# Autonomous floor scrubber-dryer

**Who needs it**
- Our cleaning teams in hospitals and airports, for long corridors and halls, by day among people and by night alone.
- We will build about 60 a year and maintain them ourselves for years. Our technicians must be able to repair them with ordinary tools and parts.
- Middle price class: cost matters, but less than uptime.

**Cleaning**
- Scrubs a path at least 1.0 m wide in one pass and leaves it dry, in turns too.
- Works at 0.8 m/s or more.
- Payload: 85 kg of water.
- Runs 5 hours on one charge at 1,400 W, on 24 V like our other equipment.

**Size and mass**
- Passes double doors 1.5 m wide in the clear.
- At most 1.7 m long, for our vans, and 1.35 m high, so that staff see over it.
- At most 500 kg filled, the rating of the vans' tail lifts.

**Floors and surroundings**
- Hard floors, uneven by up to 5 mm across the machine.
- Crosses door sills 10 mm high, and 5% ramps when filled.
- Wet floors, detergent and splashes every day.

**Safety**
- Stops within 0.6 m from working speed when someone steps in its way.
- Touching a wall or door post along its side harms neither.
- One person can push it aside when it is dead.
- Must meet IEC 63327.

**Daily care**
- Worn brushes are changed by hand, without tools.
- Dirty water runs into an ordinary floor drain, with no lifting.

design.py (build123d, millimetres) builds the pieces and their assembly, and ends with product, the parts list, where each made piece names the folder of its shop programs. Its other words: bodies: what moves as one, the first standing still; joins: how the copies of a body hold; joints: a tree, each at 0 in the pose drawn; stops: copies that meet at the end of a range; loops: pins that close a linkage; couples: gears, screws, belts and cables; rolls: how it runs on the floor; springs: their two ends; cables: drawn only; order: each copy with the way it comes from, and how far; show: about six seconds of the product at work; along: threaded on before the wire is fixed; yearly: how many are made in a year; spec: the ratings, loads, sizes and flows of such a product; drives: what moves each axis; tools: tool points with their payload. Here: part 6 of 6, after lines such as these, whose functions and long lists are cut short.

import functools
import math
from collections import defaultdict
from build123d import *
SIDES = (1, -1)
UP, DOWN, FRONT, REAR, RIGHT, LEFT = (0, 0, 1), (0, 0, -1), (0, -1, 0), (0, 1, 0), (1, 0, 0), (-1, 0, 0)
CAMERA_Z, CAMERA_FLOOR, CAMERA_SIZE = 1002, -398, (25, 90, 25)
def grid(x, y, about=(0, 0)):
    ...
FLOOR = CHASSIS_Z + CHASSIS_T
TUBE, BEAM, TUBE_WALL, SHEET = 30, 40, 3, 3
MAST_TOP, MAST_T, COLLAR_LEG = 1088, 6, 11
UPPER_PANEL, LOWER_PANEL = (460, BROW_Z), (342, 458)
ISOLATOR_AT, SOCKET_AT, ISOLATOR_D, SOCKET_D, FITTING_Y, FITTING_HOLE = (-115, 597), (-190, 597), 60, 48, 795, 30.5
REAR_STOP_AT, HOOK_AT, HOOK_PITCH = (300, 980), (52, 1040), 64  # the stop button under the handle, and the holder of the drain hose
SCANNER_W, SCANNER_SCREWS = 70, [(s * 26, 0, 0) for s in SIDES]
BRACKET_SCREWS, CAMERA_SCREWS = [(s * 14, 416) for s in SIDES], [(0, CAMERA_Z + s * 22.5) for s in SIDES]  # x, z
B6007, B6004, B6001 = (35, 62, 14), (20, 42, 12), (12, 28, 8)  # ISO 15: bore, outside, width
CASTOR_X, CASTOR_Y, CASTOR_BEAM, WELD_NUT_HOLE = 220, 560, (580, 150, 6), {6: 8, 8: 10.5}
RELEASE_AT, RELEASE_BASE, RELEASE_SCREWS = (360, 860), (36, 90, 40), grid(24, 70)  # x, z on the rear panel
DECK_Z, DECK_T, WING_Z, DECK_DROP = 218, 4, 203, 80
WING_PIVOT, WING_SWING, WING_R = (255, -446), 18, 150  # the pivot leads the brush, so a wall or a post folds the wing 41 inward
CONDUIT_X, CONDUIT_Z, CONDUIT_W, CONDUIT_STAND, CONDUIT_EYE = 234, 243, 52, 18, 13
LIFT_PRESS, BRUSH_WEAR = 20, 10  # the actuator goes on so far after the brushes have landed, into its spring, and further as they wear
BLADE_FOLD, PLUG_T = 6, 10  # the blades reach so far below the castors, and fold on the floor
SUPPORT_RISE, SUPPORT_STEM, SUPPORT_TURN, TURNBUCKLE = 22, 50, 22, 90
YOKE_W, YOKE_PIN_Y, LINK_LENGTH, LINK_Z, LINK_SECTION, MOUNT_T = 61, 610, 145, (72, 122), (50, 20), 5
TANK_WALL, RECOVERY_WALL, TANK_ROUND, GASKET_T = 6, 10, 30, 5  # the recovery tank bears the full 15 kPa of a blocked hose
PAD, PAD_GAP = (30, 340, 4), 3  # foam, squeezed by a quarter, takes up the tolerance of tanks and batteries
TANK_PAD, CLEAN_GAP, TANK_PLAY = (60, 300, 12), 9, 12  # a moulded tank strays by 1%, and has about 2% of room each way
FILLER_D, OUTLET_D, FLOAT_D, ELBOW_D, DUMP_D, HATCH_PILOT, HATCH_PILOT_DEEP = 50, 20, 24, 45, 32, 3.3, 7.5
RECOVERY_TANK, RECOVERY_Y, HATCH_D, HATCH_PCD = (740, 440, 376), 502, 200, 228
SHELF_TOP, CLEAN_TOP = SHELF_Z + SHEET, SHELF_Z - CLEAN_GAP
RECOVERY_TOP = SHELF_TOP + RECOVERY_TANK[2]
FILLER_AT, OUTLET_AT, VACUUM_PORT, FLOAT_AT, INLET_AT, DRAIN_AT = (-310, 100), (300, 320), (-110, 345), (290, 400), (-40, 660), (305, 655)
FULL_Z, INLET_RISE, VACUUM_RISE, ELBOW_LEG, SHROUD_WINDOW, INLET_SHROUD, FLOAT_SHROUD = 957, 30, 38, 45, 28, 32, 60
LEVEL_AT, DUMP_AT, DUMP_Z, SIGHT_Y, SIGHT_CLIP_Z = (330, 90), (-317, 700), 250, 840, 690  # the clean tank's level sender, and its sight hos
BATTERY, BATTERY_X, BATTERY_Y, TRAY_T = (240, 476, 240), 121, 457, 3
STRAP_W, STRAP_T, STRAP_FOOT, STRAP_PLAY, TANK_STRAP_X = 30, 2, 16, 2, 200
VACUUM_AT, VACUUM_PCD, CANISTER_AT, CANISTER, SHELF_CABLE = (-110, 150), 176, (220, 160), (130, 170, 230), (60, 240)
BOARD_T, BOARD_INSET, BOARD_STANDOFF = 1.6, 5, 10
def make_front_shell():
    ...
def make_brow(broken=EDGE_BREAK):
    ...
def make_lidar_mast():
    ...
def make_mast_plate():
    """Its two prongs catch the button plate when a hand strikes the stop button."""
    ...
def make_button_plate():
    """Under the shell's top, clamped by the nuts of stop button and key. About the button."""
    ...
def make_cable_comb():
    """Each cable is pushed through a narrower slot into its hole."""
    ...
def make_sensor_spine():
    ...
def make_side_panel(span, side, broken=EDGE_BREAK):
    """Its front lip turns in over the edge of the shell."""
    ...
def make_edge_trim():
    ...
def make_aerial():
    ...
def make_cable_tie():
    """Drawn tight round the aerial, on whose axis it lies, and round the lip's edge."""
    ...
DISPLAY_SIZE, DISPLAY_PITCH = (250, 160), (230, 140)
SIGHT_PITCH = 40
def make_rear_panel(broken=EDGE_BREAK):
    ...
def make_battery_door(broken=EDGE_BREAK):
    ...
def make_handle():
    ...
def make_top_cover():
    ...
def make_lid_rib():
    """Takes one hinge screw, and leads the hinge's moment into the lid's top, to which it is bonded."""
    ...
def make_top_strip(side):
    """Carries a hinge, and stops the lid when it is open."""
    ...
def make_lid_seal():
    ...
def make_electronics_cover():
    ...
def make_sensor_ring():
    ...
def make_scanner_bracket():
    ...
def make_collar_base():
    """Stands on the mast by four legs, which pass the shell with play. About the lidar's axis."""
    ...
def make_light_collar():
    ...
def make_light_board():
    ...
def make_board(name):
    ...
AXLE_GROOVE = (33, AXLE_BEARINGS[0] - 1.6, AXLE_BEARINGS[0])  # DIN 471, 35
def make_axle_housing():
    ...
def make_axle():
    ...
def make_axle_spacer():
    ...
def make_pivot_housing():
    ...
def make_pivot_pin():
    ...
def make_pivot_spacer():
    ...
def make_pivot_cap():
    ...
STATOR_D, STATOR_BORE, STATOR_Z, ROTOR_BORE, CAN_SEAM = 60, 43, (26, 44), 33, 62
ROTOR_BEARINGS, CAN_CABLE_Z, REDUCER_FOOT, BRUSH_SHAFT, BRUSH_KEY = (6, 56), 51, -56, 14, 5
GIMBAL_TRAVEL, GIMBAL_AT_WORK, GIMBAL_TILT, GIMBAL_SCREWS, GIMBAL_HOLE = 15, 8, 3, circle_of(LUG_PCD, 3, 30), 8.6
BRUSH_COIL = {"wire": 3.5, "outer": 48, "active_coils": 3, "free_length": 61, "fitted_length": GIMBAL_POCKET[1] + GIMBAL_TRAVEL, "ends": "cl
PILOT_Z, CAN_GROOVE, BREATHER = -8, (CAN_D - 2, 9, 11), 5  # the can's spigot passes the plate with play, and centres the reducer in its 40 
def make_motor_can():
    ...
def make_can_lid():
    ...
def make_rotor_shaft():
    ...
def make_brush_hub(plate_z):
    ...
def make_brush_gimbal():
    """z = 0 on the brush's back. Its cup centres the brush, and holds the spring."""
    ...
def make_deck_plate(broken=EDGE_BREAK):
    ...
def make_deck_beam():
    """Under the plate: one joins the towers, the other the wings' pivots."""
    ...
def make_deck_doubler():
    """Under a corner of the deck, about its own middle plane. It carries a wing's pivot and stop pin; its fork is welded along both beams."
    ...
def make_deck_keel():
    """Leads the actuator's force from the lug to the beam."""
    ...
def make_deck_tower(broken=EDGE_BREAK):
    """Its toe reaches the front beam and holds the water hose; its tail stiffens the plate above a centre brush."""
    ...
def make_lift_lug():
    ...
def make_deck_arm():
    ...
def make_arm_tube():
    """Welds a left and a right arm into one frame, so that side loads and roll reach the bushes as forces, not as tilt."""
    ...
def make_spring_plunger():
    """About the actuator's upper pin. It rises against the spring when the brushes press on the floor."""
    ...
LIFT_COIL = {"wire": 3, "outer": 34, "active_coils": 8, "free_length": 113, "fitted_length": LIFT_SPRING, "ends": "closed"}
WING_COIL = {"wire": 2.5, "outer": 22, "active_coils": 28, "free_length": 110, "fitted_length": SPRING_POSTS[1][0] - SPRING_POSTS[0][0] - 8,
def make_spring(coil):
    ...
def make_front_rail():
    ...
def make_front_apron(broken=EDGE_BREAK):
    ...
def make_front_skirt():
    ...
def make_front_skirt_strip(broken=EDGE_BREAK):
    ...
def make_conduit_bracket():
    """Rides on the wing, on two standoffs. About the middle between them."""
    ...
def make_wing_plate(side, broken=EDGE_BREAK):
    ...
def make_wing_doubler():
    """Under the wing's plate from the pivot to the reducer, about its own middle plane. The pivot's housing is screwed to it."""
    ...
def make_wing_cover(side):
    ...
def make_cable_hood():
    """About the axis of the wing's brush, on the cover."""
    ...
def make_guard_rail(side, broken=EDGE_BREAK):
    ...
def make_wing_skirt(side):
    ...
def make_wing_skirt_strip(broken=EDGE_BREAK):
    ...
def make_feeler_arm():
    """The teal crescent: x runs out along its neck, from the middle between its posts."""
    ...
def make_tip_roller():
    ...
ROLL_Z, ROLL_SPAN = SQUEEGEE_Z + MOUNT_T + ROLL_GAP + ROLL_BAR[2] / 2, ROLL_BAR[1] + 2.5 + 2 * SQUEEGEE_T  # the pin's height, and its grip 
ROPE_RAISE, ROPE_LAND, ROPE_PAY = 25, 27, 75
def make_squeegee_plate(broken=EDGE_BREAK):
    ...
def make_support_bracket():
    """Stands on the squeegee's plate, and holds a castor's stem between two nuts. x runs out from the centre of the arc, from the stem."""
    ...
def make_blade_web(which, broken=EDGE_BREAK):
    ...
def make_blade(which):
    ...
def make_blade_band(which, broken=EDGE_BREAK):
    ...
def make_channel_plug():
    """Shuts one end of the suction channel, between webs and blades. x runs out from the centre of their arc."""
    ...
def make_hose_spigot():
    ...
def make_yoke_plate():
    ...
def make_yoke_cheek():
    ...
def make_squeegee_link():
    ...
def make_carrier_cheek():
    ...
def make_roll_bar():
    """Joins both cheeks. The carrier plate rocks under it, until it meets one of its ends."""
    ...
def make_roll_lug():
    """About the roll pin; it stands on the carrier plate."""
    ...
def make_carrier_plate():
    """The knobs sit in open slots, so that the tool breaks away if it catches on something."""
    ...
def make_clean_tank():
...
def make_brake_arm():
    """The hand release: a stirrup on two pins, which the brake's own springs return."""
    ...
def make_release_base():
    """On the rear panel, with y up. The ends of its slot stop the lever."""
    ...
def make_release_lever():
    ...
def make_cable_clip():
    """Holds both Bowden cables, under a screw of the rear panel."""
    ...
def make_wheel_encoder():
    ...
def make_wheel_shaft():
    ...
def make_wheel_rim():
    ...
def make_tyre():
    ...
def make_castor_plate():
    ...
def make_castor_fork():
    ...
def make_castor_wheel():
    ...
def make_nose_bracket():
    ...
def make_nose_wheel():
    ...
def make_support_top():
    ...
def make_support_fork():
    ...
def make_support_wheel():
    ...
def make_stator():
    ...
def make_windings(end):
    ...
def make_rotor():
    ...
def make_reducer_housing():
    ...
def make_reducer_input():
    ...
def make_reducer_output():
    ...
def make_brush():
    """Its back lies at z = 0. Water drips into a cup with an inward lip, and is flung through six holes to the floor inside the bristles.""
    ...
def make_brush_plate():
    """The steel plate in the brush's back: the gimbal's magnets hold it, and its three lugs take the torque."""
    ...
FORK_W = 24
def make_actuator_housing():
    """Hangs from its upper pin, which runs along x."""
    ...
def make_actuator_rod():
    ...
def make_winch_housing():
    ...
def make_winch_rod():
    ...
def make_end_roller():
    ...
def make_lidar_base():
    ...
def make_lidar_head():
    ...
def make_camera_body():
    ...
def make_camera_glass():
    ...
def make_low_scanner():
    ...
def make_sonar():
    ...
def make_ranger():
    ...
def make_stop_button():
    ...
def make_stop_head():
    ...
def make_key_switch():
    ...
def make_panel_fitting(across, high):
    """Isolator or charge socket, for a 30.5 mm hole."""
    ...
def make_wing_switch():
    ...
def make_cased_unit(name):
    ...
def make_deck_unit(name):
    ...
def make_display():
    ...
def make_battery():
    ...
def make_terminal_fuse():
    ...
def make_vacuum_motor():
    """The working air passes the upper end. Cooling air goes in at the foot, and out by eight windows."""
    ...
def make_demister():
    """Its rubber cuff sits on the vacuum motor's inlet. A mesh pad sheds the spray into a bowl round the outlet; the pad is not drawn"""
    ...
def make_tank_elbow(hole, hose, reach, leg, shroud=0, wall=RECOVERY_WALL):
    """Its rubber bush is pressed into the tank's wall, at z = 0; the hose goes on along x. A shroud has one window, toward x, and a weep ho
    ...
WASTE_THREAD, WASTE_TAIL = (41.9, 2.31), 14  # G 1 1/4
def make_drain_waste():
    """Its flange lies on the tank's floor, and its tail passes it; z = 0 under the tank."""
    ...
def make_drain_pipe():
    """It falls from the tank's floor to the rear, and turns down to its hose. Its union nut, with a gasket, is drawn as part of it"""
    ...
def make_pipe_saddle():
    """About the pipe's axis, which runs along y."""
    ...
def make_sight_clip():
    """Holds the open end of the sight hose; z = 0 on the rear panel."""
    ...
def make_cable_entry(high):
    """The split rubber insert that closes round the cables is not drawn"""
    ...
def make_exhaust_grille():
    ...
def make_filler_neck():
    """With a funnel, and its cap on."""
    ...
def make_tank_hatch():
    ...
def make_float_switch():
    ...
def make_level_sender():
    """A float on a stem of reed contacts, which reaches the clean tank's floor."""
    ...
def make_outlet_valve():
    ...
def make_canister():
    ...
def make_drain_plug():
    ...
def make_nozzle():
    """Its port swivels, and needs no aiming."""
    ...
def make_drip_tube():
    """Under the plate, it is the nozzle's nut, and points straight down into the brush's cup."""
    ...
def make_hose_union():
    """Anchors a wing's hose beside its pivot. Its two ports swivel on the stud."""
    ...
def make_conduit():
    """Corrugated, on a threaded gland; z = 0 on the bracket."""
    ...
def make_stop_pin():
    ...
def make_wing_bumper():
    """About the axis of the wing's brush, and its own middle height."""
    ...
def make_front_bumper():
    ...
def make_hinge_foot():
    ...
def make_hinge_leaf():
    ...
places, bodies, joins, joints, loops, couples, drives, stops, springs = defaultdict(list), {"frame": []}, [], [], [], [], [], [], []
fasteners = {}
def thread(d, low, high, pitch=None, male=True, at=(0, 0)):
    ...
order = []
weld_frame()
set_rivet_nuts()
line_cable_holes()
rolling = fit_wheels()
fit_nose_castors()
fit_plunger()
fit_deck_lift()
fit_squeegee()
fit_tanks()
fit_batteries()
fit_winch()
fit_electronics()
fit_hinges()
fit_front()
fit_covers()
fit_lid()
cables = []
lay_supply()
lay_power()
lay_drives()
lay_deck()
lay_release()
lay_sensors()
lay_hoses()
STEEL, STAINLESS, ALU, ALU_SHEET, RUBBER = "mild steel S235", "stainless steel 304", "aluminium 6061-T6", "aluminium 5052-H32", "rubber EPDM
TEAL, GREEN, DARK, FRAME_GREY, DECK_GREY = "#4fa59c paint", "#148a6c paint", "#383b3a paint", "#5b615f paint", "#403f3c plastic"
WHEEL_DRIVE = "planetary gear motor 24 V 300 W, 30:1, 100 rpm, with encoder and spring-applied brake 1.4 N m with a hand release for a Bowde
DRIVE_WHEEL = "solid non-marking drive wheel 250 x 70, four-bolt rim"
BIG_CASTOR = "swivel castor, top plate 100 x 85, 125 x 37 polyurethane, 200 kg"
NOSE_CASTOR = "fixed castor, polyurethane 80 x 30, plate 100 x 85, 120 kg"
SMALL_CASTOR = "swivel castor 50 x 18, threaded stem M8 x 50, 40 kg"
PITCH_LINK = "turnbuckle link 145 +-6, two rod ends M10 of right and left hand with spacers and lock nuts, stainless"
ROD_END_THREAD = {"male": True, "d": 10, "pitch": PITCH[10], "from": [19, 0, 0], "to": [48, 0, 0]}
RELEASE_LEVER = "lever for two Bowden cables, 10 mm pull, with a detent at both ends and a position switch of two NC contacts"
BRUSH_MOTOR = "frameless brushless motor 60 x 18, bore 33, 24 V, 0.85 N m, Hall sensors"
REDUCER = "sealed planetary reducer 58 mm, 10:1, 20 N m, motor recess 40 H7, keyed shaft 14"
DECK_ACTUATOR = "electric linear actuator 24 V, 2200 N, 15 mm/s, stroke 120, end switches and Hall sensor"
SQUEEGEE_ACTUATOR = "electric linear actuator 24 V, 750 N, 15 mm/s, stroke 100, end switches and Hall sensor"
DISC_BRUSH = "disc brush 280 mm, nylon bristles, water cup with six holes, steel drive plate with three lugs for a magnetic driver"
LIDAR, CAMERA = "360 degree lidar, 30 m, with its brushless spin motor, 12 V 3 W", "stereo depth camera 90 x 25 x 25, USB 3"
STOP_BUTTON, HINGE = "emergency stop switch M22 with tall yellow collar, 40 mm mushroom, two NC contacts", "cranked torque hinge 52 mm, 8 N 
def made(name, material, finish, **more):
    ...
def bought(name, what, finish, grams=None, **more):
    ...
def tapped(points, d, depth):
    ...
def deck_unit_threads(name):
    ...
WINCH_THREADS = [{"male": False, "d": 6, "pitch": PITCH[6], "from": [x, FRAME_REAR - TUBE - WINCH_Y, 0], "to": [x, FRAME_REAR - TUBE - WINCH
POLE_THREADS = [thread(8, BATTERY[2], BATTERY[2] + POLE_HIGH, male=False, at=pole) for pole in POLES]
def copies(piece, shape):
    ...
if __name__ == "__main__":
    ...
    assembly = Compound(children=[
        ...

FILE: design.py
        *copies("Sensor spine", make_sensor_spine()),  # Sensor spine
        *copies("Lidar mast", make_lidar_mast()),  # Lidar mast
        *copies("Mast plate", make_mast_plate()),  # Mast plate
        *copies("Brow", make_brow()),  # Brow
        *copies("Rivet nut M5", make_rivet_nut()),  # Rivet nut M5
        *copies("Cable bush", make_bush(14, SHEET)),  # Cable bush
        *copies("Long cable bush", make_bush(14, MAST_T)),  # Long cable bush
        *copies("Cable entry", make_cable_entry(8)),  # Cable entry
        *copies("Cable comb", make_cable_comb()),  # Cable comb
        *copies("Axle housing", make_axle_housing()),  # Axle housing
        *copies("Shaft seal", make_shaft_seal()),  # Shaft seal
        *copies("Axle", make_axle()),  # Axle
        *copies("Bearing 6007 outer ring", make_outer_ring(B6007)),  # Bearing 6007 outer ring
        *copies("Bearing 6007 inner ring", make_inner_ring(B6007)),  # Bearing 6007 inner ring
        *copies("Axle spacer", make_axle_spacer()),  # Axle spacer
        *copies("Circlip 35", make_clip(AXLE_GROOVE[0], 42, 1.5, 5)),  # Circlip 35
        *copies("Wheel gearbox", make_wheel_gearbox()),  # Wheel gearbox
        *copies("Wheel motor", make_wheel_motor()),  # Wheel motor
        *copies("Wheel brake", make_wheel_brake()),  # Wheel brake
        *copies("Brake arm", make_brake_arm()),  # Brake arm
        *copies("Wheel encoder", make_wheel_encoder()),  # Wheel encoder
        *copies("Wheel shaft", make_wheel_shaft()),  # Wheel shaft
        *copies("Wheel rim", make_wheel_rim()),  # Wheel rim
        *copies("Tyre", make_tyre()),  # Tyre
        *copies("Castor top", make_castor_plate()),  # Castor top
        *copies("Castor fork", make_castor_fork()),  # Castor fork
        *copies("Castor wheel", make_castor_wheel()),  # Castor wheel
        *copies("Nose castor", make_nose_bracket()),  # Nose castor
        *copies("Nose castor wheel", make_nose_wheel()),  # Nose castor wheel
        *copies("Bush 12x8", make_bush(12, 8)),  # Bush 12x8
        *copies("Spring plunger", make_spring_plunger()),  # Spring plunger
        *copies("Lift spring", make_spring(LIFT_COIL)),  # Lift spring
        *copies("Large washer M8", make_washer(8.4, 24, 2)),  # Large washer M8
        *copies("Deck plate", make_deck_plate()),  # Deck plate
        *copies("Deck tower", make_deck_tower()),  # Deck tower
        *copies("Lift lug", make_lift_lug()),  # Lift lug
        *copies("Deck beam", make_deck_beam()),  # Deck beam
        *copies("Deck keel", make_deck_keel()),  # Deck keel
        *copies("Deck doubler", make_deck_doubler()),  # Deck doubler
        *copies("Front rail", make_front_rail()),  # Front rail
        *copies("Front apron", make_front_apron()),  # Front apron
        *copies("Front bumper", make_front_bumper()),  # Front bumper
        *copies("Front skirt", make_front_skirt()),  # Front skirt
        *copies("Front skirt strip", make_front_skirt_strip()),  # Front skirt strip
        *copies("Junction box", make_deck_unit("Junction box")),  # Junction box
        *copies("Dosing pump", make_deck_unit("Dosing pump")),  # Dosing pump
        *copies("Solenoid valve", make_deck_unit("Solenoid valve")),  # Solenoid valve
        *copies("Water manifold", make_deck_unit("Water manifold")),  # Water manifold
        *copies("Water filter", make_deck_unit("Water filter")),  # Water filter
        *copies("Nozzle", make_nozzle()),  # Nozzle
        *copies("Wing switch", make_wing_switch()),  # Wing switch
        *copies("Sensor nut M12", make_nut(12, 17, 4)),  # Sensor nut M12
        *copies("Conduit bracket", make_conduit_bracket()),  # Conduit bracket
        *copies("Conduit", make_conduit()),  # Conduit
        *copies("Gland nut M16", make_nut(16, 22, 5)),  # Gland nut M16
        *copies("Right wing plate", make_wing_plate(1)),  # Right wing plate
        *copies("Wing doubler", make_wing_doubler()),  # Wing doubler
        *copies("Right guard rail", make_guard_rail(1)),  # Right guard rail
        *copies("Large washer M5", make_washer(5.3, 15, 1.2)),  # Large washer M5
        *copies("Right wing skirt", make_wing_skirt(1)),  # Right wing skirt
        *copies("Wing skirt strip", make_wing_skirt_strip()),  # Wing skirt strip
        *copies("Wing bumper", make_wing_bumper()),  # Wing bumper
        *copies("Right wing cover", make_wing_cover(1)),  # Right wing cover
        *copies("Motor can", make_motor_can()),  # Motor can
        *copies("Stator", make_stator()),  # Stator
        *copies("Lower windings", make_windings((STATOR_Z[0] - 5, STATOR_Z[0]))),  # Lower windings
        *copies("Upper windings", make_windings((STATOR_Z[1], STATOR_Z[1] + 3))),  # Upper windings
        *copies("Rotor shaft", make_rotor_shaft()),  # Rotor shaft
        *copies("Rotor", make_rotor()),  # Rotor
        *copies("Bearing 6001 outer ring", make_outer_ring(B6001)),  # Bearing 6001 outer ring
        *copies("Bearing 6001 inner ring", make_inner_ring(B6001)),  # Bearing 6001 inner ring
        *copies("Can lid", make_can_lid()),  # Can lid
        *copies("Wave washer", make_wave_washer()),  # Wave washer
        *copies("Breather", make_breather()),  # Breather
        *copies("Cable gland", make_gland()),  # Cable gland
        *copies("Reducer housing", make_reducer_housing()),  # Reducer housing
        *copies("Reducer input", make_reducer_input()),  # Reducer input
        *copies("Reducer output", make_reducer_output()),  # Reducer output
        *copies("Cable hood", make_cable_hood()),  # Cable hood
        *copies("Standoff M6x50", make_standoff(6, 10, 50, 10)),  # Standoff M6x50
        *copies("Standoff M5x18", make_standoff(5, 8, CONDUIT_STAND, 8)),  # Standoff M5x18
        *copies("Nut M6", make_nut(6, *NUTS[6][:2])),  # Nut M6
        *copies("Feeler arm", make_feeler_arm()),  # Feeler arm
        *copies("Tip roller", make_tip_roller()),  # Tip roller
        *copies("Shoulder screw 6x10", make_shoulder_screw(6, 10, 5, 9.5)),  # Shoulder screw 6x10
        *copies("Lock nut M5", make_lock_nut(5)),  # Lock nut M5
        *copies("Pivot housing", make_pivot_housing()),  # Pivot housing
        *copies("Pivot pin", make_pivot_pin()),  # Pivot pin
        *copies("Bearing 6004 outer ring", make_outer_ring(B6004)),  # Bearing 6004 outer ring
        *copies("Bearing 6004 inner ring", make_inner_ring(B6004)),  # Bearing 6004 inner ring
        *copies("Pivot spacer", make_pivot_spacer()),  # Pivot spacer
        *copies("Pivot cap", make_pivot_cap()),  # Pivot cap
        *copies("Lock nut M6", make_lock_nut(6)),  # Lock nut M6
        *copies("Stop pin", make_stop_pin()),  # Stop pin
        *copies("Lock nut M8", make_lock_nut(8)),  # Lock nut M8
        *copies("Drip tube", make_drip_tube()),  # Drip tube
        *copies("Hose union", make_hose_union()),  # Hose union
        *copies("Nut M8", make_nut(8, *NUTS[8][:2])),  # Nut M8
        *copies("Wing spring", make_spring(WING_COIL)),  # Wing spring
        *copies("Left wing plate", make_wing_plate(-1)),  # Left wing plate
        *copies("Left guard rail", make_guard_rail(-1)),  # Left guard rail
        *copies("Left wing skirt", make_wing_skirt(-1)),  # Left wing skirt
        *copies("Left wing cover", make_wing_cover(-1)),  # Left wing cover
        *copies("Short brush hub", make_brush_hub(WING_Z)),  # Short brush hub
        *copies("Brush gimbal", make_brush_gimbal()),  # Brush gimbal
        *copies("Brush spring", make_spring(BRUSH_COIL)),  # Brush spring
        *copies("Shoulder screw 8x20", make_shoulder_screw(8, 20, 6, 11)),  # Shoulder screw 8x20
        *copies("Magnet", make_magnet()),  # Magnet
        *copies("Large washer M6", make_washer(6.4, 18, 1.6)),  # Large washer M6
        *copies("Brush", make_brush()),  # Brush
        *copies("Brush drive plate", make_brush_plate()),  # Brush drive plate
        *copies("Long brush hub", make_brush_hub(DECK_Z)),  # Long brush hub
        *copies("Deck arm", make_deck_arm()),  # Deck arm
        *copies("Arm tube", make_arm_tube()),  # Arm tube
        *copies("Shoulder screw 12x10", make_shoulder_screw(12, 10, 10, 16)),  # Shoulder screw 12x10
        *copies("Thin nut M10", make_nut(10, 16, 5)),  # Thin nut M10
        *copies("Deck actuator", make_actuator_housing()),  # Deck actuator
        *copies("Deck actuator rod", make_actuator_rod()),  # Deck actuator rod
        *copies("Actuator pin", make_headed_pin(FORK_W + 0.2)),  # Actuator pin
        *copies("E-clip 8", make_clip(8, 16, 1, 6.6)),  # E-clip 8
        *copies("Yoke plate", make_yoke_plate()),  # Yoke plate
        *copies("Yoke cheek", make_yoke_cheek()),  # Yoke cheek
        *copies("Turnbuckle", make_nut(10, 17, TURNBUCKLE)),  # Turnbuckle
        *copies("Turnbuckle nut", make_nut(10, 16, 5)),  # Turnbuckle nut
        *copies("Left-hand nut", make_nut(10, 16, 5)),  # Left-hand nut
        *copies("Rod end", make_rod_end()),  # Rod end
        *copies("Left-hand rod end", make_rod_end()),  # Left-hand rod end
        *copies("Squeegee link", make_squeegee_link()),  # Squeegee link
        *copies("Bush 10x10", make_bush(10, 9)),  # Bush 10x10
        *copies("Link pin", make_headed_pin(YOKE_W + 0.2)),  # Link pin
        *copies("Rope eye", make_rope_eye()),  # Rope eye
        *copies("Carrier plate", make_carrier_plate()),  # Carrier plate
        *copies("Carrier cheek", make_carrier_cheek()),  # Carrier cheek
        *copies("Roll bar", make_roll_bar()),  # Roll bar
        *copies("Roll lug", make_roll_lug()),  # Roll lug
        *copies("Roll pin", make_headed_pin(ROLL_SPAN + 0.2)),  # Roll pin
        *copies("Squeegee plate", make_squeegee_plate()),  # Squeegee plate
        *copies("Hose spigot", make_hose_spigot()),  # Hose spigot
        *copies("Support bracket", make_support_bracket()),  # Support bracket
        *copies("Front blade web", make_blade_web("front")),  # Front blade web
        *copies("Rear blade web", make_blade_web("rear")),  # Rear blade web
        *copies("Channel plug", make_channel_plug()),  # Channel plug
        *copies("Front blade", make_blade("front")),  # Front blade
        *copies("Front blade band", make_blade_band("front")),  # Front blade band
        *copies("Rear blade", make_blade("rear")),  # Rear blade
        *copies("Rear blade band", make_blade_band("rear")),  # Rear blade band
        *copies("End roller", make_end_roller()),  # End roller
        *copies("Shoulder screw 10x30", make_shoulder_screw(10, 30, 8, 13)),  # Shoulder screw 10x30
        *copies("Support castor top", make_support_top()),  # Support castor top
        *copies("Support castor fork", make_support_fork()),  # Support castor fork
        *copies("Support castor wheel", make_support_wheel()),  # Support castor wheel
        *copies("Star knob", make_star_knob()),  # Star knob
        *copies("Clean tank", make_clean_tank()),  # Clean tank
        *copies("Outlet valve", make_outlet_valve()),  # Outlet valve
        *copies("Dump elbow", make_tank_elbow(DUMP_D, 25, FLOOR - DUMP_Z, 40, wall=TANK_WALL)),  # Dump elbow
        *copies("Battery tray", make_battery_tray()),  # Battery tray
        *copies("Tank shelf", make_tank_shelf()),  # Tank shelf
        *copies("Clinch stud M6", make_stud()),  # Clinch stud M6
        *copies("Shelf bush", make_cable_entry(30)),  # Shelf bush
        *copies("Foam pad", make_foam_pad()),  # Foam pad
        *copies("Tank pad", make_foam_pad(TANK_PAD)),  # Tank pad
        *copies("Filler neck", make_filler_neck()),  # Filler neck
        *copies("Level sender", make_level_sender()),  # Level sender
        *copies("Recovery tank", make_recovery_tank()),  # Recovery tank
        *copies("Tank hatch", make_tank_hatch()),  # Tank hatch
        *copies("Vacuum elbow", make_tank_elbow(FILLER_D, 44, VACUUM_RISE, ELBOW_LEG, FLOAT_SHROUD)),  # Vacuum elbow
        *copies("Float switch", make_float_switch()),  # Float switch
        *copies("Hose elbow", make_tank_elbow(ELBOW_D, 38, INLET_RISE, ELBOW_LEG, INLET_SHROUD)),  # Hose elbow
        *copies("Drain pipe", make_drain_pipe()),  # Drain pipe
        *copies("Drain waste", make_drain_waste()),  # Drain waste
        *copies("Pipe saddle", make_pipe_saddle()),  # Pipe saddle
        *copies("Tank stop", make_tank_stop()),  # Tank stop
        *copies("Tank strap", make_strap(RECOVERY_TANK[1] + TANK_PLAY, RECOVERY_TANK[2] + PAD_GAP, TANK_ROUND)),  # Tank strap
        *copies("Detergent canister", make_canister()),  # Detergent canister
        *copies("Canister strap", make_strap(CANISTER[0], CANISTER[2], 20)),  # Canister strap
        *copies("Vacuum gasket", make_vacuum_gasket()),  # Vacuum gasket
        *copies("Vacuum motor", make_vacuum_motor()),  # Vacuum motor
        *copies("Demister", make_demister()),  # Demister
        *copies("Battery", make_battery()),  # Battery
        *copies("Terminal fuse", make_terminal_fuse()),  # Terminal fuse
        *copies("Battery strap", make_strap(BATTERY[1] + STRAP_PLAY, BATTERY[2] + PAD_GAP, 6, WELD_NUT_HOLE[6])),  # Battery strap
        *copies("Weld nut M6", make_nut(6, 11, 5)),  # Weld nut M6
        *copies("Squeegee actuator", make_winch_housing()),  # Squeegee actuator
        *copies("Squeegee actuator rod", make_winch_rod()),  # Squeegee actuator rod
        *copies("Navigation computer", make_cased_unit("Navigation computer")),  # Navigation computer
        *copies("Safety relay", make_cased_unit("Safety relay")),  # Safety relay
        *copies("Converter", make_cased_unit("Converter")),  # Converter
        *copies("Fuse box", make_cased_unit("Fuse box")),  # Fuse box
        *copies("Shell connector", make_cased_unit("Shell connector")),  # Shell connector
        *copies("Precharge resistor", make_cased_unit("Precharge resistor")),  # Precharge resistor
        *copies("Branch fuse box", make_cased_unit("Branch fuse box")),  # Branch fuse box
        *copies("Main contactor", make_cased_unit("Main contactor")),  # Main contactor
        *copies("Vacuum relay", make_cased_unit("Vacuum relay")),  # Vacuum relay
        *copies("Brush driver", make_cased_unit("Brush driver")),  # Brush driver
        *copies("Traction controller", make_cased_unit("Traction controller")),  # Traction controller
        *copies("Solution pump", make_cased_unit("Solution pump")),  # Solution pump
        *copies("Inertial sensor", make_cased_unit("Inertial sensor")),  # Inertial sensor
        *copies("Standoff M3x10", make_standoff(3, 5.5, BOARD_STANDOFF, 6)),  # Standoff M3x10
        *copies("Cleaning board", make_board("Cleaning board")),  # Cleaning board
        *copies("Sonar board", make_board("Sonar board")),  # Sonar board
        *copies("Electronics cover", make_electronics_cover()),  # Electronics cover
        *copies("Right top strip", make_top_strip(1)),  # Right top strip
        *copies("Hinge foot", make_hinge_foot()),  # Hinge foot
        *copies("Hinge leaf", make_hinge_leaf()),  # Hinge leaf
        *copies("Left top strip", make_top_strip(-1)),  # Left top strip
        *copies("Camera body", make_camera_body()),  # Camera body
        *copies("Camera glass", make_camera_glass()),  # Camera glass
        *copies("Scanner bracket", make_scanner_bracket()),  # Scanner bracket
        *copies("Low scanner", make_low_scanner()),  # Low scanner
        *copies("Front shell", make_front_shell()),  # Front shell
        *copies("Sensor ring", make_sensor_ring()),  # Sensor ring
        *copies("Sonar", make_sonar()),  # Sonar
        *copies("Ranger", make_ranger()),  # Ranger
        *copies("Panel nut M22", make_nut(22, 26, 5)),  # Panel nut M22
        *copies("Button plate", make_button_plate()),  # Button plate

        *copies("Stop button", make_stop_button()),  # Stop button
        *copies("Stop button head", make_stop_head()),  # Stop button head
        *copies("Key switch", make_key_switch()),  # Key switch
        *copies("Panel nut M19", make_nut(19, 22, 5)),  # Panel nut M19
        *copies("Collar base", make_collar_base()),  # Collar base
        *copies("Light board", make_light_board()),  # Light board
        *copies("Light collar", make_light_collar()),  # Light collar
        *copies("Lidar base", make_lidar_base()),  # Lidar base
        *copies("Lidar head", make_lidar_head()),  # Lidar head
        *copies("Right lower panel", make_side_panel(LOWER_PANEL, 1)),  # Right lower panel
        *copies("Right upper panel", make_side_panel(UPPER_PANEL, 1)),  # Right upper panel
        *copies("Left lower panel", make_side_panel(LOWER_PANEL, -1)),  # Left lower panel
        *copies("Left upper panel", make_side_panel(UPPER_PANEL, -1)),  # Left upper panel
        *copies("Edge trim", make_edge_trim()),  # Edge trim
        *copies("Aerial", make_aerial()),  # Aerial
        *copies("Cable tie", make_cable_tie()),  # Cable tie
        *copies("Rear panel", make_rear_panel()),  # Rear panel
        *copies("Battery door", make_battery_door()),  # Battery door
        *copies("Touch panel", make_display()),  # Touch panel
        *copies("Drain plug", make_drain_plug()),  # Drain plug
        *copies("Sight clip", make_sight_clip()),  # Sight clip
        *copies("Exhaust grille", make_exhaust_grille()),  # Exhaust grille
        *copies("Release base", make_release_base()),  # Release base
        *copies("Release lever", make_release_lever()),  # Release lever
        *copies("Cable clip", make_cable_clip()),  # Cable clip
        *copies("Isolator", make_panel_fitting(ISOLATOR_D, 20)),  # Isolator
        *copies("Panel nut M30", make_nut(30, 36, 5)),  # Panel nut M30
        *copies("Charge socket", make_panel_fitting(SOCKET_D, 12)),  # Charge socket
        *copies("Handle", make_handle()),  # Handle
        *copies("Lid seal", make_lid_seal()),  # Lid seal
        *copies("Top cover", make_top_cover()),  # Top cover
        *copies("Lid rib", make_lid_rib()),  # Lid rib
        *copies("Button screw M3x6", make_screw("Button", 3, 6)),  # Button screw M3x6
        *copies("Button screw M4x10", make_screw("Button", 4, 10)),  # Button screw M4x10
        *copies("Button screw M4x6", make_screw("Button", 4, 6)),  # Button screw M4x6
        *copies("Button screw M4x8", make_screw("Button", 4, 8)),  # Button screw M4x8
        *copies("Button screw M5x10", make_screw("Button", 5, 10)),  # Button screw M5x10
        *copies("Button screw M5x12", make_screw("Button", 5, 12)),  # Button screw M5x12
        *copies("Button screw M5x16", make_screw("Button", 5, 16)),  # Button screw M5x16
        *copies("Button screw M5x20", make_screw("Button", 5, 20)),  # Button screw M5x20
        *copies("Button screw M5x8", make_screw("Button", 5, 8)),  # Button screw M5x8
        *copies("Locking button screw M5x10", make_screw("Locking button", 5, 10)),  # Locking button screw M5x10
        *copies("Locking button screw M6x20", make_screw("Locking button", 6, 20)),  # Locking button screw M6x20
        *copies("Locking button screw M8x16", make_screw("Locking button", 8, 16)),  # Locking button screw M8x16
        *copies("Locking screw M5x20", make_screw("Locking", 5, 20)),  # Locking screw M5x20
        *copies("Locking screw M6x10", make_screw("Locking", 6, 10)),  # Locking screw M6x10
        *copies("Locking screw M6x12", make_screw("Locking", 6, 12)),  # Locking screw M6x12
        *copies("Locking screw M6x14", make_screw("Locking", 6, 14)),  # Locking screw M6x14
        *copies("Locking screw M6x16", make_screw("Locking", 6, 16)),  # Locking screw M6x16
        *copies("Locking screw M6x30", make_screw("Locking", 6, 30)),  # Locking screw M6x30
        *copies("Locking screw M8x12", make_screw("Locking", 8, 12)),  # Locking screw M8x12
        *copies("Locking screw M8x16", make_screw("Locking", 8, 16)),  # Locking screw M8x16
        *copies("Locking screw M8x25", make_screw("Locking", 8, 25)),  # Locking screw M8x25
        *copies("Locking screw M8x45", make_screw("Locking", 8, 45)),  # Locking screw M8x45
        *copies("Socket screw M3x12", make_screw("Socket", 3, 12)),  # Socket screw M3x12
        *copies("Socket screw M3x14", make_screw("Socket", 3, 14)),  # Socket screw M3x14
        *copies("Socket screw M4x30", make_screw("Socket", 4, 30)),  # Socket screw M4x30
        *copies("Socket screw M4x35", make_screw("Socket", 4, 35)),  # Socket screw M4x35
        *copies("Socket screw M4x55", make_screw("Socket", 4, 55)),  # Socket screw M4x55
        *copies("Socket screw M4x65", make_screw("Socket", 4, 65)),  # Socket screw M4x65
        *copies("Socket screw M5x16", make_screw("Socket", 5, 16)),  # Socket screw M5x16
        *copies("Socket screw M8x25", make_screw("Socket", 8, 25)),  # Socket screw M8x25
        *copies("Socket screw M8x40", make_screw("Socket", 8, 40)),  # Socket screw M8x40
        *copies("Tapping screw 2.9x9.5", make_screw("Tapping", 2.9, 9.5)),  # Tapping screw 2.9x9.5
        *copies("Tapping screw 4.2x13", make_screw("Tapping", 4.2, 13)),  # Tapping screw 4.2x13
        *copies("Tapping screw 4.2x16", make_screw("Tapping", 4.2, 16)),  # Tapping screw 4.2x16
    ])

BRUSH_TURNS = {"right wing brush": 1, "right centre brush": -1, "left centre brush": 1, "left wing brush": -1}
GIMBALS = [name.replace("brush", "gimbal.slide") for name in BRUSH_TURNS]
product = {
    "name": "Autonomous scrubber-dryer",
    "yearly": 60,
    "pieces": {
        **made("Chassis plate", STEEL, FRAME_GREY),
        **made("Castor beam", STEEL, FRAME_GREY),
        **made("Bulkhead", STEEL, FRAME_GREY),
        **made("Drive bracket", STEEL, FRAME_GREY),
        **made("Sill", STEEL, FRAME_GREY),
        **made("Sill cap", STEEL, FRAME_GREY),
        **made("Top rail", STEEL, FRAME_GREY),
        **made("Arm bracket", STEEL, FRAME_GREY),
        **made("Rear rail", STEEL, FRAME_GREY),
        **made("Handle rail", STEEL, FRAME_GREY),
        **made("Lift beam", STEEL, FRAME_GREY),
        **made("Upper beam", STEEL, FRAME_GREY),
        **made("Spine stay", STEEL, FRAME_GREY),
        **made("Sensor spine", STEEL, FRAME_GREY),
        **made("Lidar mast", STEEL, FRAME_GREY),
        **made("Mast plate", STEEL, FRAME_GREY),
        **made("Brow", STEEL, FRAME_GREY),
        **made("Chassis rib", STEEL, FRAME_GREY),
        **made("Rail sleeve", STEEL, FRAME_GREY),
        **made("Swing stop", STEEL, FRAME_GREY),
        **made("Nose leg", STEEL, FRAME_GREY),
        **made("Nose foot", STEEL, FRAME_GREY),
        **made("Isolator plate", STEEL, FRAME_GREY),
        **made("Right rear post", STEEL, FRAME_GREY),
        **made("Right mid rail", STEEL, FRAME_GREY),
        **made("Left rear post", STEEL, FRAME_GREY),
        **made("Left mid rail", STEEL, FRAME_GREY),
        **made("Upper shell lug", STEEL, FRAME_GREY),
        **made("Lower shell lug", STEEL, FRAME_GREY),
        **made("Front shell", "ABS", "#565e5b plastic"),
        **made("Top cover", "ABS", "#3d3c37 plastic"),
        **made("Right upper panel", ALU_SHEET, TEAL),
        **made("Right lower panel", ALU_SHEET, DARK),
        **made("Right top strip", ALU_SHEET, TEAL),
        **made("Right wing plate", STEEL, TEAL),
        **made("Right wing cover", "PETG", DECK_GREY),
        **made("Right guard rail", STAINLESS, "stainless steel"),
        **made("Right wing skirt", RUBBER, "black rubber"),
        **made("Left upper panel", ALU_SHEET, TEAL),
        **made("Left lower panel", ALU_SHEET, DARK),
        **made("Left top strip", ALU_SHEET, TEAL),
        **made("Left wing plate", STEEL, TEAL),
        **made("Left wing cover", "PETG", DECK_GREY),
        **made("Left guard rail", STAINLESS, "stainless steel"),
        **made("Left wing skirt", RUBBER, "black rubber"),
        **made("Rear panel", ALU_SHEET, DARK),
        **made("Battery door", ALU_SHEET, DARK),
        **made("Electronics cover", ALU_SHEET, "aluminium"),
        **made("Tank shelf", ALU_SHEET, "aluminium"),
        **made("Battery tray", ALU_SHEET, "aluminium"),
        **made("Tank stop", ALU_SHEET, "aluminium"),
        **made("Handle", STAINLESS, "stainless steel"),
        **made("Wing skirt strip", STAINLESS, "stainless steel"),
        **made("Front skirt strip", STAINLESS, "stainless steel"),
        **made("Button plate", STAINLESS, "stainless steel"),
        **made("Pivot cap", STAINLESS, "stainless steel"),
        **made("Pivot pin", STAINLESS, "stainless steel"),
        **made("Spring plunger", STAINLESS, "stainless steel"),
        **made("Vacuum gasket", RUBBER, "black rubber"),
        **made("Front skirt", RUBBER, "black rubber"),
        **made("Channel plug", RUBBER, "black rubber"),
        **made("Cable comb", "PA12", "black plastic"),
        **made("Lid seal", "foam", "black rubber"),
        **made("Foam pad", "foam", "black rubber"),
        **made("Tank pad", "foam", "black rubber"),
        **made("Sensor ring", "acetal (POM)", "#d8303a plastic"),
        **made("Scanner bracket", "PETG", "#d81e26 plastic"),
        **made("Collar base", "PA12", "#3f9484 plastic"),
        **made("Light collar", "resin", "#a8ecc8 plastic"),
        **made("Tip roller", "acetal (POM)", "white plastic"),
        **made("Cable hood", "PETG", DECK_GREY),
        **made("Light board", "FR4", "green"),
        **made("Cleaning board", "FR4", "green"),
        **made("Sonar board", "FR4", "green"),
        **made("Axle housing", ALU, "aluminium"),
        **made("Axle spacer", ALU, "aluminium"),
        **made("Pivot housing", ALU, "aluminium"),
        **made("Pivot spacer", ALU, "aluminium"),
        **made("Motor can", ALU, "aluminium"),
        **made("Can lid", ALU, "aluminium"),
        **made("Front rail", ALU, "aluminium"),
        **made("Squeegee link", ALU, "aluminium"),
        **made("Lid rib", ALU, "aluminium"),
        **made("Axle", "steel C45", "zinc steel"),
        **made("Rotor shaft", "steel C45", "zinc steel"),
        **made("Short brush hub", ALU, "dark grey anodised aluminium"),
        **made("Long brush hub", ALU, "dark grey anodised aluminium"),
        **made("Brush gimbal", ALU, "dark grey anodised aluminium"),
        **made("Deck plate", STEEL, TEAL),
        **made("Deck beam", STEEL, TEAL),
        **made("Deck keel", STEEL, TEAL),
        **made("Deck doubler", STEEL, TEAL),
        **made("Wing doubler", STEEL, TEAL),
        **made("Deck tower", STEEL, TEAL),
        **made("Lift lug", STEEL, TEAL),
        **made("Deck arm", STEEL, TEAL),
        **made("Arm tube", STEEL, TEAL),
        **made("Conduit bracket", STEEL, TEAL),
        **made("Feeler arm", STEEL, TEAL),
        **made("Front apron", STEEL, FRAME_GREY),
        **made("Lift spring", "spring steel", "blackened steel"),
        **made("Wing spring", STAINLESS, "stainless steel"),
        **made("Brush spring", STAINLESS, "stainless steel"),
        **made("Squeegee plate", STEEL, GREEN),
        **made("Hose spigot", STEEL, GREEN),
        **made("Yoke plate", STEEL, DARK),
        **made("Yoke cheek", STEEL, DARK),
        **made("Carrier cheek", STEEL, DARK),
        **made("Carrier plate", STEEL, DARK),
        **made("Roll bar", STEEL, DARK),
        **made("Roll lug", STEEL, DARK),
        **made("Support bracket", STEEL, GREEN),
        **made("Front blade web", STEEL, GREEN),
        **made("Front blade", "rubber NR", "#2e2c2b rubber"),
        **made("Front blade band", STAINLESS, "stainless steel"),
        **made("Rear blade web", STEEL, GREEN),
        **made("Rear blade", "rubber NR", "#2e2c2b rubber"),
        **made("Rear blade band", STAINLESS, "stainless steel"),
        **made("Clean tank", "HDPE", "#d9dcd6 plastic"),
        **made("Recovery tank", "HDPE", "#6c7270 plastic"),
        **made("Battery strap", STAINLESS, "stainless steel"),
        **made("Tank strap", STAINLESS, "stainless steel"),
        **made("Canister strap", STAINLESS, "stainless steel"),
        **bought("Wheel gearbox", WHEEL_DRIVE, "aluminium", 2300),
        **bought("Wheel motor", WHEEL_DRIVE, "black paint", 2400),
        **bought("Wheel brake", WHEEL_DRIVE, "zinc steel", 650),
        **bought("Brake arm", WHEEL_DRIVE, "zinc steel", 30),
        **bought("Wheel encoder", WHEEL_DRIVE, "black plastic", 60),
        **bought("Wheel shaft", WHEEL_DRIVE, "steel", 620),
        **bought("Wheel rim", DRIVE_WHEEL, "aluminium", 1000),
        **bought("Tyre", DRIVE_WHEEL, "grey rubber", 1800, material="rubber"),
        **bought("Shaft seal", "shaft seal DIN 3760 42 x 55 x 7, NBR", "black rubber", 12, material="rubber NBR"),
        **bought("Circlip 35", "shaft circlip DIN 471 35 x 1.5, groove 33 x 1.6", "blackened steel", 4, material="spring steel", flexible=True),
        **bought("E-clip 8", "DIN6799 8", "stainless steel"),
        **bought("Bearing 6007 inner ring", "deep groove ball bearing 6007-2RS, 35 x 62 x 14", "steel", 50),
        **bought("Bearing 6007 outer ring", "deep groove ball bearing 6007-2RS, 35 x 62 x 14", "steel", 105),
        **bought("Bearing 6004 inner ring", "BEARING 6004", "steel"),
        **bought("Bearing 6004 outer ring", "BEARING 6004", "steel"),
        **bought("Bearing 6001 inner ring", "BEARING 6001", "steel"),
        **bought("Bearing 6001 outer ring", "BEARING 6001", "steel"),
        **bought("Castor top", BIG_CASTOR, "zinc steel", 304, material="zinc steel"),
        **bought("Castor fork", BIG_CASTOR, "zinc steel", 430, material="zinc steel"),
        **bought("Castor wheel", BIG_CASTOR, "grey rubber", 358, material="rubber"),
        **bought("Nose castor", NOSE_CASTOR, "zinc steel", 311, material="zinc steel"),
        **bought("Nose castor wheel", NOSE_CASTOR, "grey rubber", 154, material="rubber"),
        **bought("Support castor top", SMALL_CASTOR, "zinc steel", 48, threads=[thread(8, 0, SUPPORT_STEM)]),
        **bought("Support castor fork", SMALL_CASTOR, "zinc steel", 55),
        **bought("Support castor wheel", SMALL_CASTOR, "grey rubber", 35),
        **bought("Stator", BRUSH_MOTOR, "steel", 175),
        **bought("Lower windings", BRUSH_MOTOR, "copper", 22),
        **bought("Upper windings", BRUSH_MOTOR, "copper", 14),
        **bought("Rotor", BRUSH_MOTOR, "nickel", 85),
        **bought("Reducer housing", REDUCER, "black paint", 560),
        **bought("Reducer input", REDUCER, "steel", 70),
        **bought("Reducer output", REDUCER, "steel", 230, threads=[thread(6, REDUCER_FOOT - 24, REDUCER_FOOT - 6, male=False)]),
        **bought("Brush", DISC_BRUSH, "black plastic", 1100, material="PP"),
        **bought("Brush drive plate", DISC_BRUSH, "zinc steel", 95, material="mild steel S235"),
        **bought("Magnet", "MAGNET 12x6", "nickel"),
        **bought("Deck actuator", DECK_ACTUATOR, "aluminium", 1500),
        **bought("Deck actuator rod", DECK_ACTUATOR, "chrome", 350),
        **bought("Squeegee actuator", SQUEEGEE_ACTUATOR, "aluminium", 750, threads=WINCH_THREADS),
        **bought("Squeegee actuator rod", SQUEEGEE_ACTUATOR, "chrome", 200),
        **bought("End roller", "polyurethane wheel 112 x 24, bore 10, ball-bearing", "#a37a1c plastic", 190, material="polyurethane"),
        **bought("Lidar base", LIDAR, "#55595a plastic", 120),
        **bought("Lidar head", LIDAR, "black plastic", 70),
        **bought("Camera body", CAMERA, "aluminium", 66, threads=tapped([(0, z - CAMERA_Z) for _, z in CAMERA_SCREWS], 3, 4)),
        **bought("Camera glass", CAMERA, "black plastic", 6),
        **bought("Low scanner", "2D safety laser scanner 12 V 4 W, 10 m, two switchable fields on two safe outputs", "#25211f plastic", 250, threads=tapped(SCANNER_SCREWS, 3, 8)),
        **bought("Sonar", "ultrasonic sensor M12, 12 V, IP67, with sync input", "#2a2022 plastic", 14, threads=[thread(12, -24, 0, pitch=1)]),
        **bought("Ranger", "long-range ultrasonic sensor M22, 12 V, IP67, with sync input", "#5f6866 plastic", 28, threads=[thread(22, -20, 0, pitch=1.5)]),
        **bought("Stop button", STOP_BUTTON, "#e0d020 plastic", 42, threads=[thread(22, -13, 0, pitch=1.5)]),
        **bought("Stop button head", STOP_BUTTON, "#d83028 plastic", 14),
        **bought("Key switch", "key switch 19 mm, on and reset, 24 V 2 A", "black plastic", 45, threads=[thread(19, -12, 0, pitch=1)]),
        **bought("Release base", RELEASE_LEVER, "black plastic", 150, threads=tapped(RELEASE_SCREWS, 4, 8)),
        **bought("Release lever", RELEASE_LEVER, "red plastic", 70),
        **bought("Cable clip", "P-clip for two 5 mm cables, M5, stainless", "stainless steel", 5, material="stainless steel 304"),
        **bought("Isolator", "battery isolator switch 48 V 200 A", "red plastic", 160, threads=[thread(30, -14, 0, pitch=1.5)]),
        **bought("Charge socket", "charge socket 2 poles 60 A and a pilot contact, IP67, with cap", "black plastic", 90, threads=[thread(30, -14, 0, pitch=1.5)]),
        **bought("Wing switch", "inductive proximity switch M12, 4 mm, 24 V", "nickel", 30, threads=[thread(12, WING_Z + 2 - DECK_Z, 35, pitch=1)]),
        **bought("Navigation computer", "fanless computer 12 V 35 W with CAN, USB 3 and radio", "black paint", 900),
        **bought("Safety relay", "configurable safety relay 24 V: stop circuit with manual reset, scanner field and edges with automatic reset, "
                 "speed and direction monitor for two encoders, contactor monitoring, one delayed output", "yellow plastic", 220),
        **bought("Converter", "DC-DC converter 24 V to 12 V 100 W", "aluminium", 300),
        **bought("Main contactor", "sealed DC contactor 24 V 150 A, IP67, with mirror contact", "black plastic", 430),
        **bought("Precharge resistor", "resistor 10 ohm 50 W in a sealed aluminium case", "aluminium", 35),
        **bought("Brush driver", "brushless driver 24 V 15 A, 30 A peak, CAN", "aluminium", 180),
        **bought("Traction controller", "traction controller 24 V 2 x 40 A, CAN, brake outputs, safe torque off", "aluminium", 700),
        **bought("Vacuum relay", "relay 24 V 40 A", "black plastic", 60),
        **bought("Fuse box", "fuse box IP67 with fuses of 125, 60, 7.5 and 2 A and a minus bar", "black plastic", 280),
        **bought("Branch fuse box", "fuse box IP67 with bus bar, fuses of 60, 30, 4 x 20 and 10 A and a minus bar", "black plastic", 380),
        **bought("Shell connector", "keyed connector, 72 poles, plug and socket", "grey plastic", 160),
        **bought("Solution pump", "diaphragm pump 24 V 30 W, 3 L/min", "black plastic", 650),
        **bought("Inertial sensor", "inertial sensor 12 V, CAN", "orange plastic", 25),
        **bought("Junction box", "junction box IP66 with terminals and three glands", "#b9c4c0 plastic", 150, threads=deck_unit_threads("Junction box")),
        **bought("Dosing pump", "peristaltic dosing pump 24 V 5 W", "#c8d4cf plastic", 260, threads=deck_unit_threads("Dosing pump")),
        **bought("Solenoid valve", "water solenoid valve 2/2, 24 V 5 W, closed at rest", "nickel", 110, threads=deck_unit_threads("Solenoid valve")),
        **bought("Water manifold", "water manifold with push-in ports and four equal orifices", "nickel", 45, threads=deck_unit_threads("Water manifold")),
        **bought("Water filter", "in-line water filter, 80 mesh, stainless bowl 80 mm, tube 8", "stainless steel", 380, threads=deck_unit_threads("Water filter")),
        **bought("Touch panel", "touch panel 10 inch, 12 V 8 W, IP65", "black plastic", 750, threads=tapped(grid(*DISPLAY_PITCH), 4, 8)),
        **bought("Battery", "LiFePO4 battery 25.6 V 175 Ah, at most 476 x 240 x 240, with protection board and thermistor", "#23272b plastic", 35000, threads=POLE_THREADS),
        **bought("Terminal fuse", "battery terminal fuse 58 V 100 A, M8, with cover", "red plastic", 60, threads=[thread(8, -11, 0)]),
        **bought("Vacuum motor", "three-stage bypass vacuum motor 24 V 560 W, 15 kPa, with cooling fan, thermal cut-out and silencer", "zinc steel", 2900),
        **bought("Demister", "water separator 120 mm with mesh demister, clear bowl and rubber cuff 50, hose 44", "grey plastic", 220),
        **bought("Vacuum elbow", "tank elbow 44 mm with rubber bush and ball-float shut-off in a splash shroud", "black plastic", 160),
        **bought("Hose elbow", "tank elbow 38 mm with rubber bush and deflector", "black plastic", 110),
        **bought("Dump elbow", "tank elbow 25 mm with rubber bush", "black plastic", 50),
        **bought("Drain waste", "tank waste G 1 1/4 with gasket, stainless", "stainless steel", 95, threads=[thread(WASTE_THREAD[0], -WASTE_TAIL, 0, pitch=WASTE_THREAD[1])]),
        **bought("Drain pipe", "drain pipe 38 mm with two elbows, union nut G 1 1/4 and gasket", "black plastic", 210,
                 threads=[thread(WASTE_THREAD[0], -WASTE_TAIL - 2, 0, pitch=WASTE_THREAD[1], male=False)]),
        **bought("Pipe saddle", "pipe saddle 38 mm, stainless", "stainless steel", 32),
        **bought("Sight clip", "spring clip for a 25 mm hose, on a foot", "black plastic", 22, material="PA6", threads=tapped([(s * SIGHT_PITCH / 2, 0) for s in SIDES], 4, 8)),
        **bought("Exhaust grille", "snap-in air outlet for a 44 mm hole, hose 38", "black plastic", 35, material="PA6"),
        **bought("Filler neck", "filler neck 50 mm with 120 mm funnel, rubber bush and vented cap", "blue plastic", 450),
        **bought("Level sender", "tank level sender 350 mm, 0 to 190 ohm, with rubber bush", "stainless steel", 160),
        **bought("Tank hatch", "inspection hatch 200 mm with gasket, screw lid and debris basket", "grey plastic", 520),
        **bought("Float switch", "float switch 24 V with rubber bush", "white plastic", 30),
        **bought("Outlet valve", "ball valve 12 mm with strainer and rubber tank bush", "grey plastic", 140),
        **bought("Detergent canister", "detergent canister 5 L with suction cap", "white plastic", 250, material="HDPE"),
        **bought("Drain plug", "drain hose plug 38 mm on a holder", "black plastic", 90, threads=tapped([(s * HOOK_PITCH / 2, 0) for s in SIDES], 4, 8)),
        **bought("Nozzle", "swivel push-in elbow M10, stainless", "stainless steel", 30, threads=[thread(10, -14, 0)]),
        **bought("Drip tube", "nozzle extension M10 x 55, bore 6, stainless", "stainless steel", 29, threads=[thread(10, -13, 0, male=False)]),
        **bought("Hose union", "swivel push-in elbow union, tube 8, on a stud M6, stainless", "stainless steel", 35, threads=[thread(6, -6, 0)]),
        **bought("Breather", "membrane vent plug M5, IP67", "stainless steel", 3, threads=[thread(BREATHER, -6, 0)]),
        **bought("Wave washer", "wave spring washer for a 28 mm bearing, 22 x 27.5 x 0.3", "blackened steel", 0.5, material="spring steel", flexible=True),
        **bought("Edge trim", "toothed edge trim for 2 mm sheet, nylon, adhesive lined, 228 long", "black plastic", 6, material="PA6"),
        **bought("Aerial", "stick aerial 2.4 and 5 GHz, 8 x 85, with coaxial lead", "black plastic", 12),
        **bought("Cable tie", "cable tie 2.5 x 100", "black plastic", 1, material="PA6", flexible=True),
        **bought("Cable gland", "GLAND M12", "grey plastic"),
        **bought("Conduit", "corrugated conduit 21 mm with M16 gland", "black plastic", 18, material="PA6", threads=[thread(16, -11, 0, pitch=1.5)]),
        **bought("Stop pin", "stop pin 20 x 15, steel core with polyurethane cover, stud M8 x 22", "black rubber", 30, material="steel C45", threads=[thread(8, 0, 22)]),
        **bought("Wing bumper", "self-adhesive safety edge 26 x 29, 24 V, 580 long, live over its first 340", "#32302d rubber", 290, material="rubber EPDM"),
        **bought("Front bumper", "self-adhesive safety edge 26 x 20, 24 V, 596 long", "#32302d rubber", 240, material="rubber EPDM"),
        **bought("Hinge foot", HINGE, "zinc steel", 50),
        **bought("Hinge leaf", HINGE, "zinc steel", 50),
        **bought("Rope eye", "eye bolt M6, stainless", "stainless steel", 25, threads=[thread(6, -10, 0)]),
        **bought("Star knob", "star knob 40, stud M8 x 16", "yellow plastic", 32, threads=[thread(8, -16, 0)]),
        **bought("Shoulder screw 6x10", "shoulder screw 6 x 10, M5, ISO 7379, stainless", "stainless steel", material="stainless steel", threads=[thread(5, -19.5, -10)]),
        **bought("Shoulder screw 8x20", "shoulder screw 8 x 20, M6 with locking patch, ISO 7379, stainless", "stainless steel", material="stainless steel", threads=[thread(6, -31, -20)]),
        **bought("Shoulder screw 10x30", "shoulder screw 10 x 30, M8, ISO 7379, stainless", "stainless steel", material="stainless steel", threads=[thread(8, -43, -30)]),
        **bought("Shoulder screw 12x10", "shoulder screw 12 x 10, M10, ISO 7379, stainless", "stainless steel", material="stainless steel", threads=[thread(10, -26, -10)]),
        **bought("Actuator pin", "headed pin 10 x 28 with clip groove, stainless", "stainless steel", 22),
        **bought("Link pin", "headed pin 10 x 65 with clip groove, stainless", "stainless steel", 44),
        **bought("Roll pin", "headed pin 10 x 45 with clip groove, stainless", "stainless steel", 32),
        **bought("Turnbuckle", PITCH_LINK, "stainless steel", 120,
                 threads=[thread(10, TURNBUCKLE / 2, TURNBUCKLE, male=False), {**thread(10, 0, TURNBUCKLE / 2, male=False), "hand": "left"}]),
        **bought("Turnbuckle nut", PITCH_LINK, "stainless steel", 6, threads=[thread(10, 0, 5, male=False)]),
        **bought("Left-hand nut", PITCH_LINK, "stainless steel", 6, threads=[{**thread(10, 0, 5, male=False), "hand": "left"}]),
        **bought("Left-hand rod end", PITCH_LINK, "stainless steel", 78, threads=[{**ROD_END_THREAD, "hand": "left"}]),
        **bought("Rod end", PITCH_LINK, "stainless steel", 78, threads=[ROD_END_THREAD]),
        **bought("Bush 12x8", "flanged plain bush 12 x 14 x 9, flange 20, plastic", "grey plastic", 1, material="acetal (POM)"),
        **bought("Bush 10x10", "flanged plain bush 10 x 12 x 10, flange 18, plastic", "grey plastic", 1, material="acetal (POM)"),
        **bought("Standoff M6x50", "hexagon standoff M6 x 50, male-female, stainless", "stainless steel", 32, threads=[thread(6, -10, 0), thread(6, 35, 50, male=False)]),
        **bought("Standoff M5x18", "hexagon standoff M5 x 18, male-female, stainless", "stainless steel", 7, threads=[thread(5, -8, 0), thread(5, 5.5, CONDUIT_STAND, male=False)]),
        **bought("Standoff M3x10", "hexagon standoff M3 x 10, male-female, brass", "brass", 2, threads=[thread(3, -6, 0), thread(3, 3, 10, male=False)]),
        **bought("Cable bush", "cable bush for a 16 mm hole in 3 mm sheet, nylon", "black plastic", 1, material="PA6"),
        **bought("Long cable bush", "cable bush for a 16 mm hole in 6 mm sheet, nylon", "black plastic", 1, material="PA6"),
        **bought("Shelf bush", "split cable gland IP65 with a 30 mm collar, for a 44 mm hole in 3 mm sheet", "black plastic", 35, material="PA6"),
        **bought("Cable entry", "split cable gland IP65 for a 44 mm hole in 3 mm sheet", "black plastic", 15, material="PA6"),
        **bought("Clinch stud M6", "STUD M6x20", "stainless steel"),
        **bought("Nut M6", "ISO4032 M6", "stainless steel"),
        **bought("Nut M8", "ISO4032 M8", "stainless steel"),
        **bought("Lock nut M5", "ISO7040 M5", "stainless steel"),
        **bought("Lock nut M6", "ISO7040 M6", "stainless steel"),
        **bought("Lock nut M8", "ISO7040 M8", "stainless steel"),
        **bought("Thin nut M10", "ISO4035 M10", "stainless steel"),
        **bought("Rivet nut M5", "blind rivet nut M5, reduced head, sheet 0.5-3, steel", "zinc steel", 2, material="mild steel S235", threads=[thread(5, -11.9, -6.4, male=False)]),
        **bought("Weld nut M6", "hexagon weld nut DIN 929 M6, stainless", "stainless steel", 3, material="stainless steel 304", threads=[thread(6, 0, 5, male=False)]),
        **bought("Weld nut M8", "hexagon weld nut DIN 929 M8", "steel", 6, material="mild steel S235", threads=[thread(8, 0, 6.5, male=False)]),
        **bought("Sensor nut M12", "thin lock nut M12 x 1", "nickel", 3, threads=[thread(12, 0, 4, pitch=1, male=False)]),
        **bought("Gland nut M16", "thin lock nut M16 x 1.5", "black plastic", 4, threads=[thread(16, 0, 5, pitch=1.5, male=False)]),
        **bought("Panel nut M19", "thin lock nut M19 x 1", "nickel", 5, threads=[thread(19, 0, 5, pitch=1, male=False)]),
        **bought("Panel nut M22", "thin lock nut M22 x 1.5", "grey plastic", 6, threads=[thread(22, 0, 5, pitch=1.5, male=False)]),
        **bought("Panel nut M30", "thin lock nut M30 x 1.5", "grey plastic", 8, threads=[thread(30, 0, 5, pitch=1.5, male=False)]),
        **bought("Large washer M5", "large washer ISO 7093 M5, stainless", "stainless steel", 2),
        **bought("Large washer M6", "large washer ISO 7093 M6, stainless", "stainless steel", 3),
        **bought("Large washer M8", "large washer ISO 7093 M8, stainless", "stainless steel", 6),
        **fasteners,
    },
    "bodies": bodies,
    "joins": joins,
    "joints": joints,
    "stops": stops,
    "loops": loops,
    "couples": couples,
    "springs": springs,
    "drives": drives,
    "tools": [{"on": "Recovery tank-1", "at": [0, RECOVERY_Y, SHELF_TOP + 160], "payload_kg": 85}],  # the water on board, which ends up in this tank
    "rolls": {"along": FRONT, "wheels": rolling},
    "cables": cables,
    "order": order,
    "show": [
        {"light": True, "move": {"deck lift": DECK_DROP + LIFT_PRESS, "deck spring": LIFT_PRESS, "squeegee lift": BLADE_FOLD - ROPE_LAND, "lidar": 720,
                                 **dict.fromkeys(GIMBALS, GIMBAL_AT_WORK)}, "seconds": 1.5},
        {"move": {"roll": 500, "lidar": 2160, **{name: 1080 * way for name, way in BRUSH_TURNS.items()}}, "seconds": 2, "steady": True},
        {"move": {"roll": 800, "lidar": 3240, "right wing": WING_SWING, "squeegee swing": 20, **{name: 1800 * way for name, way in BRUSH_TURNS.items()}}, "seconds": 1.3, "steady": True},
        {"move": {"roll": 1000, "lidar": 3960, "right wing": 0, "squeegee swing": 0, **{name: 2520 * way for name, way in BRUSH_TURNS.items()}}, "seconds": 1.2, "steady": True},
        {"move": {"deck lift": 0, "deck spring": 0, "squeegee lift": 0, "lidar": 4320, **dict.fromkeys(GIMBALS, 0)}, "seconds": 1},
    ],
    "spec": {"grams": 300000, "volts": 24, "watts": 1400, "run_hours": 5,
             "flows": [{"of": "air", "bar": 0.15, "in": [INLET_AT[0], INLET_AT[1] + ELBOW_LEG - 5, RECOVERY_TOP + INLET_RISE],  # drawn through the recovery tank
                        "out": [VACUUM_PORT[0], VACUUM_PORT[1] - ELBOW_LEG + 5, RECOVERY_TOP + VACUUM_RISE], "bore": 25}]},
}
